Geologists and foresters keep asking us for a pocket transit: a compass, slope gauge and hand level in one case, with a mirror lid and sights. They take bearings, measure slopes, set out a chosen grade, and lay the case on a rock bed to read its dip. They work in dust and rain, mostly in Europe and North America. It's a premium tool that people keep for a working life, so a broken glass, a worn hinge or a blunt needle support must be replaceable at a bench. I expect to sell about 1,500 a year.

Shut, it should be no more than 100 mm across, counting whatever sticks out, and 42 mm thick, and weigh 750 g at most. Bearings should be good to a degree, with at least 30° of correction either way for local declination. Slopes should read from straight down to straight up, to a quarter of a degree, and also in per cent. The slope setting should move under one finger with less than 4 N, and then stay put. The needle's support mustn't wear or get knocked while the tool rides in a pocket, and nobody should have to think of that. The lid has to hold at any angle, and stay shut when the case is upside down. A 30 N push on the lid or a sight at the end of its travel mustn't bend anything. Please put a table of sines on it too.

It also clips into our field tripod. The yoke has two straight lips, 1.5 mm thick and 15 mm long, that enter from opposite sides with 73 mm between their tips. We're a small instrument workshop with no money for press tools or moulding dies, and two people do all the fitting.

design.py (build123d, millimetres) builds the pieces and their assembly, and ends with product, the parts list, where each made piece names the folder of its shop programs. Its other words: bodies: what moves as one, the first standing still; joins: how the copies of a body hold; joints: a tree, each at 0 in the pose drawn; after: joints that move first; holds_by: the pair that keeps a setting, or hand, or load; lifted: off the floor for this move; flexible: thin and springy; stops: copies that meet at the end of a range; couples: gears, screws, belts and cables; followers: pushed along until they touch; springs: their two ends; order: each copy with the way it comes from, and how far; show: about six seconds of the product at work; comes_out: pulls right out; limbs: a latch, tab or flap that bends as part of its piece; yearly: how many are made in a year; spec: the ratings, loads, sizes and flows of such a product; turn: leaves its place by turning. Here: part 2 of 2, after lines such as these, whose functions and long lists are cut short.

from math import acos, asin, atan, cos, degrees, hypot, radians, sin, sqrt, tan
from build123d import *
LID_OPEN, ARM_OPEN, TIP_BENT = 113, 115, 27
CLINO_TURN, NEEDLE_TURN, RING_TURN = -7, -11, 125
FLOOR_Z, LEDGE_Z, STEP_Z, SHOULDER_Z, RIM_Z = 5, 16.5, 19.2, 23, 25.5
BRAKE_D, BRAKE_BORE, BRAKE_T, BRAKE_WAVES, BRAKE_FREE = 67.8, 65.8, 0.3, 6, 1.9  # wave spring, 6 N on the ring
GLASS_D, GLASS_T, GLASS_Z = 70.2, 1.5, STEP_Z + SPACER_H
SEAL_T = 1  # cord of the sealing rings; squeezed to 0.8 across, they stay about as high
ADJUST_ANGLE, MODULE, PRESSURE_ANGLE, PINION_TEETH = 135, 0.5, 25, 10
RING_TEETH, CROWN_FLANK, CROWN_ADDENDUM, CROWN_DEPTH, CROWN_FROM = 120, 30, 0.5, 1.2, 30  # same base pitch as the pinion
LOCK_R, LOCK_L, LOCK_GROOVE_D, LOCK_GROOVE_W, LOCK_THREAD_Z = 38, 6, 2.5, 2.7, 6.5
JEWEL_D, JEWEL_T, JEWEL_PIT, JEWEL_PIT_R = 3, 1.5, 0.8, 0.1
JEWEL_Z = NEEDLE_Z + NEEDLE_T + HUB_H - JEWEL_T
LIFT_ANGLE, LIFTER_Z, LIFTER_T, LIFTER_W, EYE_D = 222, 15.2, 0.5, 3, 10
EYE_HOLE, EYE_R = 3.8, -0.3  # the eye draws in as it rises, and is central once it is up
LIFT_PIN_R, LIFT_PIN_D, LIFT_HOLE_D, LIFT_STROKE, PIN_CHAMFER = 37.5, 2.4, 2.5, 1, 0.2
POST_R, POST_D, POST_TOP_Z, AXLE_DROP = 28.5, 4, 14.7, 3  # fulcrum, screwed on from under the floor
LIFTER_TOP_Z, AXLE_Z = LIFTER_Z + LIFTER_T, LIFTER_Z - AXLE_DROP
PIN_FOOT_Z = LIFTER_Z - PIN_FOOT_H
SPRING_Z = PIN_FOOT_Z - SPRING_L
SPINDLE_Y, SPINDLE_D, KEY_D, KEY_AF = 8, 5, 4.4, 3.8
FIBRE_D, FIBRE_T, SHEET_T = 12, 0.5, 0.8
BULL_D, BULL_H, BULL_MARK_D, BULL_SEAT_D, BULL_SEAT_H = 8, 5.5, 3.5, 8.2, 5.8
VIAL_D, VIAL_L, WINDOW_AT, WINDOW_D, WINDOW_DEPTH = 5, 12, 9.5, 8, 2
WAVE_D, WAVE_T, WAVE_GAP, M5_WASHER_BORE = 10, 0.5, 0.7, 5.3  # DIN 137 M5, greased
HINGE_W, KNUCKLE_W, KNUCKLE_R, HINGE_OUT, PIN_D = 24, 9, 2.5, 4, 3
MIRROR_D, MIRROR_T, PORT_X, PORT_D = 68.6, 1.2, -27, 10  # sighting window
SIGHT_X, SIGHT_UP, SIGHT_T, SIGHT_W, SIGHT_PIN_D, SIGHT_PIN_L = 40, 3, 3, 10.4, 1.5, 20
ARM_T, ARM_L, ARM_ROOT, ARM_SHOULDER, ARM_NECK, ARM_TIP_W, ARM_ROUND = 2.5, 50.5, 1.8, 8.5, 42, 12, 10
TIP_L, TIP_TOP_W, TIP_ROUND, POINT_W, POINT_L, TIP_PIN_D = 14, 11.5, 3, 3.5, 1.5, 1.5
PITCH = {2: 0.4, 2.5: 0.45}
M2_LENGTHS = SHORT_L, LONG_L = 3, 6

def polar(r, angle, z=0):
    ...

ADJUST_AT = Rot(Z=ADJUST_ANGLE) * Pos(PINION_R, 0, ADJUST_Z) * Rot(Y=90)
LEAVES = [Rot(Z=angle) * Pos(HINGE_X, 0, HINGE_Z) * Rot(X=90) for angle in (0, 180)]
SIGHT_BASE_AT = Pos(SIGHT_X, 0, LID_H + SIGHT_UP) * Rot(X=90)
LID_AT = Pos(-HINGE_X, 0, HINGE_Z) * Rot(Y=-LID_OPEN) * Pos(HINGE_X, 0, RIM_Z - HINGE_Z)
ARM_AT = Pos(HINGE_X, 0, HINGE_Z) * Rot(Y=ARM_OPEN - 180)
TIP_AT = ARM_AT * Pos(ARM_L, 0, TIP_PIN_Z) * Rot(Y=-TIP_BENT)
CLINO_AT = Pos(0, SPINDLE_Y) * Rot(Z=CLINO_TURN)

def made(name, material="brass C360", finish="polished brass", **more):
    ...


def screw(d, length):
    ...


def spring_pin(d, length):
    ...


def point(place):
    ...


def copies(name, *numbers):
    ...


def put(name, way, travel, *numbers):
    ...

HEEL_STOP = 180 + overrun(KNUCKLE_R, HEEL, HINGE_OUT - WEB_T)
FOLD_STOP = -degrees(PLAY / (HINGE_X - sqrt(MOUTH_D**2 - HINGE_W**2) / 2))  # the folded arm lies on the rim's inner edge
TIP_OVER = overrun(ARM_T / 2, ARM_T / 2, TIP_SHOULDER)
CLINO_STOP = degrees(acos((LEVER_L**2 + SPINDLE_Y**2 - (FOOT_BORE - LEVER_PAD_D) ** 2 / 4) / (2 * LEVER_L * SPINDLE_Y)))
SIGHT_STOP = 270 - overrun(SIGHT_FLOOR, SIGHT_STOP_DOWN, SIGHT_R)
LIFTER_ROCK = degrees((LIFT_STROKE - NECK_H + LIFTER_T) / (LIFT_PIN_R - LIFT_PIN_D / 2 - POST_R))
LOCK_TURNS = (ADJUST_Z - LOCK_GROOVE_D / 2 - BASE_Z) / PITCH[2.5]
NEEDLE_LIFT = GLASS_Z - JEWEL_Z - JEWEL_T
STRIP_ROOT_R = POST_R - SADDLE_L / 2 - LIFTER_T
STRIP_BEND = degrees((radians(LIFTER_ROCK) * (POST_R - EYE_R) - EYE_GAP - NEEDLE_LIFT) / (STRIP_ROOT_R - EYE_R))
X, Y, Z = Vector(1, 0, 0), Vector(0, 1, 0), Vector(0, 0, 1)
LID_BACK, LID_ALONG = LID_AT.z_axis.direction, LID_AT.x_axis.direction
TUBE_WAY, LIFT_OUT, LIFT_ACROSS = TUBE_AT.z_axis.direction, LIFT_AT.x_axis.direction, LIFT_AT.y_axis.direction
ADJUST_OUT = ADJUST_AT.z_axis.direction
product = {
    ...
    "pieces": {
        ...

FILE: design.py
        **made("Dial", "brass C260", "brass"), **made("Degree ring", "brass C260", "brass"),
        **made("Adjusting screw"), **made("Spacer", "copper", "copper"), **made("Index pin"),
        **made("Snap ring", "brass C260"),
        **made("Pivot", "stainless steel 420", "stainless steel"),
        **made("Needle", "spring steel", "nickel"), **made("Hub", "brass C260", set=True),
        **made("Lifter", "brass C260"), **made("Lifter post"), **made("Lifter axle"), **made("Lift pin"),
        **made("Lift spring", "phosphor bronze", "bronze"),  # it must leave the needle alone

        **made("Spindle"), **made("Rear lever", "brass C260"), **made("Vernier frame", "brass C260"),
        **made("Level bracket", "brass C260"), **made("Steady pin"),
        **made("Level cup"), **made("Level sleeve"), **made("Sleeve plug"),
        **made("Body leaf"), **made("Lid leaf"),
        **made("Sight arm"), **made("Peep tip", "brass C260"),
        **made("Sine table", "brass C260"), **made("Sight base"), **made("Small sight", "brass C260"),
        "Cover glass": {"bought": f"instrument glass {GLASS_D} x {GLASS_T}, both within 0.1, edges bevelled", "material": "glass", "finish": "clear"},
        "Glass seal": {"bought": f"O-ring 70 x {SEAL_T}, nitrile", "material": "nitrile rubber", "finish": "#1c1c1c plastic", "flexible": True},
        "Adjuster seal": {"bought": f"O-ring 1.8 x {SEAL_T}, nitrile", "material": "nitrile rubber", "finish": "#1c1c1c plastic", "flexible": True},
        "Mirror": {"bought": f"sighting mirror {MIRROR_D} x {MIRROR_T} with line and window", "material": "glass", "finish": "chrome"},
        "Jewel": {"bought": f"sapphire vee jewel {JEWEL_D} x {JEWEL_T}", "material": "glass", "finish": "clear"},
        "Round vial": {"bought": f"circular spirit vial {BULL_D} x {BULL_H}, 30 arcmin", "material": "glass", "finish": "#e4e2da plastic"},
        "Tube vial": {"bought": f"tubular spirit vial {VIAL_D} x {VIAL_L}, 30 arcmin", "material": "glass", "finish": "#e4e2da plastic"},
        "Ring spring": {"bought": f"wave spring {BRAKE_D} x {BRAKE_BORE} x {BRAKE_T}, {BRAKE_WAVES} waves, {BRAKE_FREE} high when free, phosphor bronze",
                        "material": "phosphor bronze", "finish": "bronze", "flexible": True},
        "Wave washer": {"bought": "DIN137 M5", "material": "phosphor bronze", "finish": "bronze"},
        "Fibre washer": {"bought": f"fibre washer {M5_WASHER_BORE} x {FIBRE_D} x {FIBRE_T}", "material": "phenolic laminate", "finish": "#7a2a22 plastic"},
        "Arm washer": {"bought": "washer DIN 9021 M2.5, brass", "material": "brass", "finish": "brass"},
        "Hinge pin": spring_pin(PIN_D, HINGE_W), "Sight pin": spring_pin(SIGHT_PIN_D, SIGHT_PIN_L),
        "Tip pin": spring_pin(TIP_PIN_D, ARM_TIP_W),
        "Arm screw": screw(2.5, 4), "Level screw": screw(2, SHORT_L), "Leaf screw": screw(2, LONG_L),
        "Table screw": screw(2, SHORT_L), "Sight screw": screw(2, LONG_L), "Post screw": screw(2, LONG_L),
        "Lock screw": {**screw(2.5, LOCK_L), "bought": f"slotted set screw ISO 4766 M2.5x{LOCK_L}, brass"},
    },
    "bodies": {
        "case": ["Body-1"],
        "lid": ["Lid-1", "Lid leaf-1", "Mirror-1", "Sine table-1", "Sight base-1",
                *copies("Leaf screw", 5, 6), *copies("Table screw", 1, 2, 3, 4), *copies("Sight screw", 1, 2)],
        "small sight": ["Small sight-1", "Sight pin-1"],
        "arm": ["Sight arm-1", "Tip pin-1"],
        "tip": ["Peep tip-1"],
        "needle": ["Needle-1", "Hub-1", "Jewel-1"],
        "lifter": ["Lifter-1"],
        "lift pin": ["Lift pin-1"],
        "clinometer": ["Spindle-1", "Rear lever-1", "Wave washer-1", "Vernier frame-1", "Level bracket-1", "Arm washer-1", "Arm screw-1",
                       "Level cup-1", "Round vial-1", "Level sleeve-1", "Tube vial-1", "Sleeve plug-1",
                       *copies("Level screw", 1, 2), *copies("Steady pin", 1, 2)],
        "ring": ["Degree ring-1"],
        "adjuster": ["Adjusting screw-1", "Adjuster seal-1"],
        "lock": ["Lock screw-1"],
    },
    "joins": [
        ["Dial-1", "Body-1", "glue"], ["Pivot-1", "Body-1", "press"], ["Index pin-1", "Body-1", "press"],
        ["Lifter axle-1", "Lifter post-1", "press"], ["Snap ring-1", "Body-1", "snap"],
        ["Glass seal-1", "Body-1", "snap"], ["Adjuster seal-1", "Adjusting screw-1", "snap"],
        ["Hub-1", "Needle-1", "stake"], ["Jewel-1", "Hub-1", "glue"],
        *[[piece, "Vernier frame-1", "solder"] for piece in ("Level cup-1", *copies("Steady pin", 1, 2))],  # soft solder, before the vial goes in
        ["Rear lever-1", "Spindle-1", "solder"],  # it fills the play on the flats
        ["Round vial-1", "Level cup-1", "glue"], ["Tube vial-1", "Level sleeve-1", "glue"], ["Sleeve plug-1", "Level sleeve-1", "glue"],
        ["Hinge pin-1", "Body leaf-1", "press"], ["Hinge pin-2", "Body leaf-2", "press"], ["Sight pin-1", "Small sight-1", "press"],
        ["Tip pin-1", "Sight arm-1", "press"], ["Mirror-1", "Lid-1", "glue"],
    ],

    "joints": [
        {"name": "tip", "type": "hinge", "on": "arm", "moves": "tip", "at": point(TIP_AT), "axis": list(-Y),
         "range": [-TIP_BENT - TIP_OVER, 90 + TIP_OVER - TIP_BENT], "holds_by": ["Tip pin-1", "Peep tip-1"]},
        {"name": "arm", "type": "hinge", "on": "case", "moves": "arm", "at": point(ARM_AT), "axis": list(Y),
         "range": [FOLD_STOP - ARM_OPEN, HEEL_STOP - ARM_OPEN], "after": {"tip": -TIP_BENT}, "holds_by": ["Hinge pin-1", "Sight arm-1"]},
        {"name": "lid", "type": "hinge", "on": "case", "moves": "lid", "at": point(LEAVES[1]), "axis": list(-Y),
         "range": [-LID_OPEN, HEEL_STOP - LID_OPEN], "after": {"tip": -TIP_BENT, "arm": -ARM_OPEN}, "holds_by": ["Hinge pin-2", "Lid leaf-1"]},
        {"name": "small sight", "type": "hinge", "on": "lid", "moves": "small sight", "at": point(LID_AT * SIGHT_BASE_AT), "axis": list(Y),
         "range": [0, SIGHT_STOP], "holds_by": ["Sight pin-1", "Sight base-1"]},
        {"name": "clinometer", "type": "hinge", "on": "case", "moves": "clinometer", "at": [0, SPINDLE_Y, FLOOR_Z], "axis": list(Z),
         "range": [-CLINO_STOP - CLINO_TURN, CLINO_STOP - CLINO_TURN], "holds_by": ["Wave washer-1", "Body-1"]},
        {"name": "needle", "type": "turn-slide", "on": "case", "moves": "needle", "at": [0, 0, JEWEL_Z], "axis": list(Z),
         "range": {"slide": [0, NEEDLE_LIFT], "turn": [-180, 180]}, "holds_by": "load"},  # the Earth's field; it turns without end and rocks on its point
        {"name": "lift pin", "type": "slide", "on": "case", "moves": "lift pin", "at": polar(LIFT_PIN_R, LIFT_ANGLE, RIM_Z), "axis": list(Z),
         "range": [-LIFT_STROKE, 0]},
        {"name": "lifter", "type": "hinge", "on": "case", "moves": "lifter", "at": polar(POST_R, LIFT_ANGLE, AXLE_Z), "axis": list(LIFT_ACROSS),
         "range": [0, LIFTER_ROCK]},
        {"name": "lock", "type": "screw", "on": "case", "moves": "lock", "at": polar(LOCK_R, ADJUST_ANGLE, LOCK_THREAD_Z), "axis": list(-Z),
         "pitch": PITCH[2.5], "range": [0, LOCK_TURNS * 360], "comes_out": True, "lifted": True},  # half a turn frees the adjuster
        {"name": "adjuster", "type": "hinge", "on": "case", "moves": "adjuster", "at": point(ADJUST_AT), "axis": list(ADJUST_OUT),
         "after": {"lock": 180}, "holds_by": ["Lock screw-1", "Adjusting screw-1"]},
        {"name": "ring", "type": "hinge", "on": "case", "moves": "ring", "at": [0, 0, LEDGE_Z], "axis": list(Z),
         "holds_by": ["Ring spring-1", "Degree ring-1"]},
    ],
    "stops": [
        {"joint": "lid", "at": -LID_OPEN, "between": ["Lid-1", "Body-1"]},
        {"joint": "lid", "at": HEEL_STOP - LID_OPEN, "between": ["Lid leaf-1", "Body leaf-2"]},
        {"joint": "arm", "at": FOLD_STOP - ARM_OPEN, "between": ["Sight arm-1", "Body-1"]},
        {"joint": "arm", "at": HEEL_STOP - ARM_OPEN, "between": ["Sight arm-1", "Body leaf-1"]},
        {"joint": "small sight", "at": SIGHT_STOP, "between": ["Small sight-1", "Sight base-1"]},
        *[{"joint": "clinometer", "at": side * CLINO_STOP - CLINO_TURN, "between": ["Rear lever-1", "Body-1"]} for side in (1, -1)],
    ],
    "couples": [{"follows": "ring", "drive": "adjuster", "ratio": -PINION_TEETH / RING_TEETH, "between": ["Degree ring-1", "Adjusting screw-1"]},
                # The pin drives the lifter, after the play in its neck is taken up
                {"follows": "lift pin", "drive": "lifter", "ratio": -LIFT_STROKE / LIFTER_ROCK, "between": ["Lift pin-1", "Lifter-1"]}],
    "limbs": [{"name": "strip", "of": "Lifter-1", "box": [[EYE_R - EYE_D, -EYE_D, -1], [STRIP_ROOT_R, EYE_D, 1]],
               "at": polar(STRIP_ROOT_R, LIFT_ANGLE, LIFTER_Z + LIFTER_T / 2), "axis": list(-LIFT_ACROSS), "range": [0, STRIP_BEND]}],
    "springs": [{"copy": "Lift spring-1", "from": ["case", polar(LIFT_PIN_R, LIFT_ANGLE, SPRING_Z)],
                 "to": ["lift pin", polar(LIFT_PIN_R, LIFT_ANGLE, PIN_FOOT_Z)]}],
    "followers": [
        {"joint": "lifter", "between": ["Lift pin-1", "Lid-1"], "toward": -1},
        {"joint": "needle.slide", "between": ["Hub-1", "strip"], "toward": -1},
        {"joint": "strip", "between": ["strip", "Hub-1"], "toward": -1},
    ],

    "order": [
        {"put": ["Body-1"]}, put("Dial", Z, 25),
        {"group": "adjuster", "steps": [{"put": ["Adjusting screw-1"]}, put("Adjuster seal", ADJUST_OUT, 8)]},
        {"put": ["@adjuster"], "path": [list(-ADJUST_OUT * 12), list(Z * 20)]}, put("Lock screw", -Z, 15),
        {"group": "frame", "steps": [{"put": ["Vernier frame-1"]}, put("Steady pin", Z, 5, 1, 2), put("Level cup", Z, 5), put("Round vial", Z, 8)]},
        {"group": "tube", "steps": [{"put": ["Level sleeve-1"]}, put("Tube vial", TUBE_WAY, 18), put("Sleeve plug", TUBE_WAY, 5)]},
        {"group": "level", "steps": [{"put": ["Level bracket-1"]}, {"put": ["@tube"], "from": list(Z), "travel": 10},
                                     put("Level screw", -TUBE_WAY, 6, 1), put("Level screw", TUBE_WAY, 6, 2)]},
        {"group": "spindle", "steps": [{"put": ["Spindle-1"]}, put("Rear lever", Z, 10), put("Wave washer", Z, 10)]},
        {"put": ["@spindle"], "from": list(-Z), "travel": 10}, put("Fibre washer", Z, 25),
        {"put": ["@frame"], "from": list(Z), "travel": 25}, {"put": ["@level"], "from": list(Z), "travel": 25},
        {"put": ["Arm washer-1"], "path": [list(-CLINO_AT.y_axis.direction * 2), list(Z * 20)]}, put("Arm screw", Z, 25),
        {"group": "lifter", "steps": [{"put": ["Lifter post-1"]}, put("Lifter", Z, 8), put("Lifter axle", LIFT_ACROSS, 8)]},
        put("Lift spring", Z, 18), put("Lift pin", Z, 18), {"put": ["@lifter"], "path": [list(-LIFT_OUT * 6.5), list(Z * 22)]},
        put("Post screw", -Z, 10), put("Pivot", Z, 25),
        put("Degree ring", Z, 12), put("Ring spring", Z, 10), put("Spacer", Z, 10), put("Index pin", X, 10),
        {"group": "needle", "steps": [{"put": ["Needle-1"]}, put("Hub", Z, 5), put("Jewel", Z, 5)]},
        {"put": ["@needle"], "from": list(Z), "travel": 12}, put("Glass seal", Z, 5), put("Cover glass", Z, 8),
        put("Snap ring", Z, 5),
        {"group": "arm", "steps": [{"put": ["Sight arm-1"]}, put("Peep tip", TIP_AT.x_axis.direction, 8), put("Tip pin", Y, 14),
                                   put("Body leaf", -X, 15), put("Hinge pin", Y, 25)]},
        {"put": ["@arm"], "from": list(X), "travel": 10}, put("Leaf screw", X, 8, 1, 2),
        {"group": "sight", "steps": [{"put": ["Sight base-1"]}, put("Small sight", LID_BACK, 8), put("Sight pin", Y, 25)]},
        {"group": "lid", "steps": [{"put": ["Lid-1"]}, put("Sine table", LID_BACK, 5), put("Table screw", LID_BACK, 8, 1, 2, 3, 4),
                                   {"put": ["@sight"], "from": list(LID_BACK), "travel": 8}, put("Sight screw", LID_BACK, 8, 1, 2),
                                   put("Mirror", -LID_BACK, 10), put("Lid leaf", -LID_ALONG, 10), put("Leaf screw", -LID_ALONG, 8, 5, 6)]},
        put("Body leaf", -X, 10, 2), put("Leaf screw", -X, 8, 3, 4), {"put": ["@lid"], "from": list(-X), "travel": 15}, put("Hinge pin", Y, 25, 2),
    ],
    "show": [
        {"move": {"needle.turn": 70, "clinometer": 60, "lid": 22, "lock": 180}, "seconds": 1},
        {"move": {"needle.turn": -30, "clinometer": -45, "arm": 65, "tip": 63, "small sight": 270, "lid": 180 - LID_OPEN, "adjuster": 360}, "seconds": 1.5},
        {"move": {"needle.turn": 0, "clinometer": 0, "arm": 0, "tip": -TIP_BENT, "small sight": 0, "lid": 0}, "seconds": 1},
        {"move": {"arm": -ARM_OPEN}, "seconds": 0.8},
        {"move": {"lid": -LID_OPEN}, "seconds": 1},
        {"move": {"lid": 0}, "seconds": 0.8},
        {"move": {"arm": 0}, "seconds": 0.6},
    ],
    "spec": {"grams": 680,
             "loads": [{"joint": name, "newtons": 30} for name in ("lid", "arm", "tip", "small sight", "clinometer")]},  # a firm finger
}
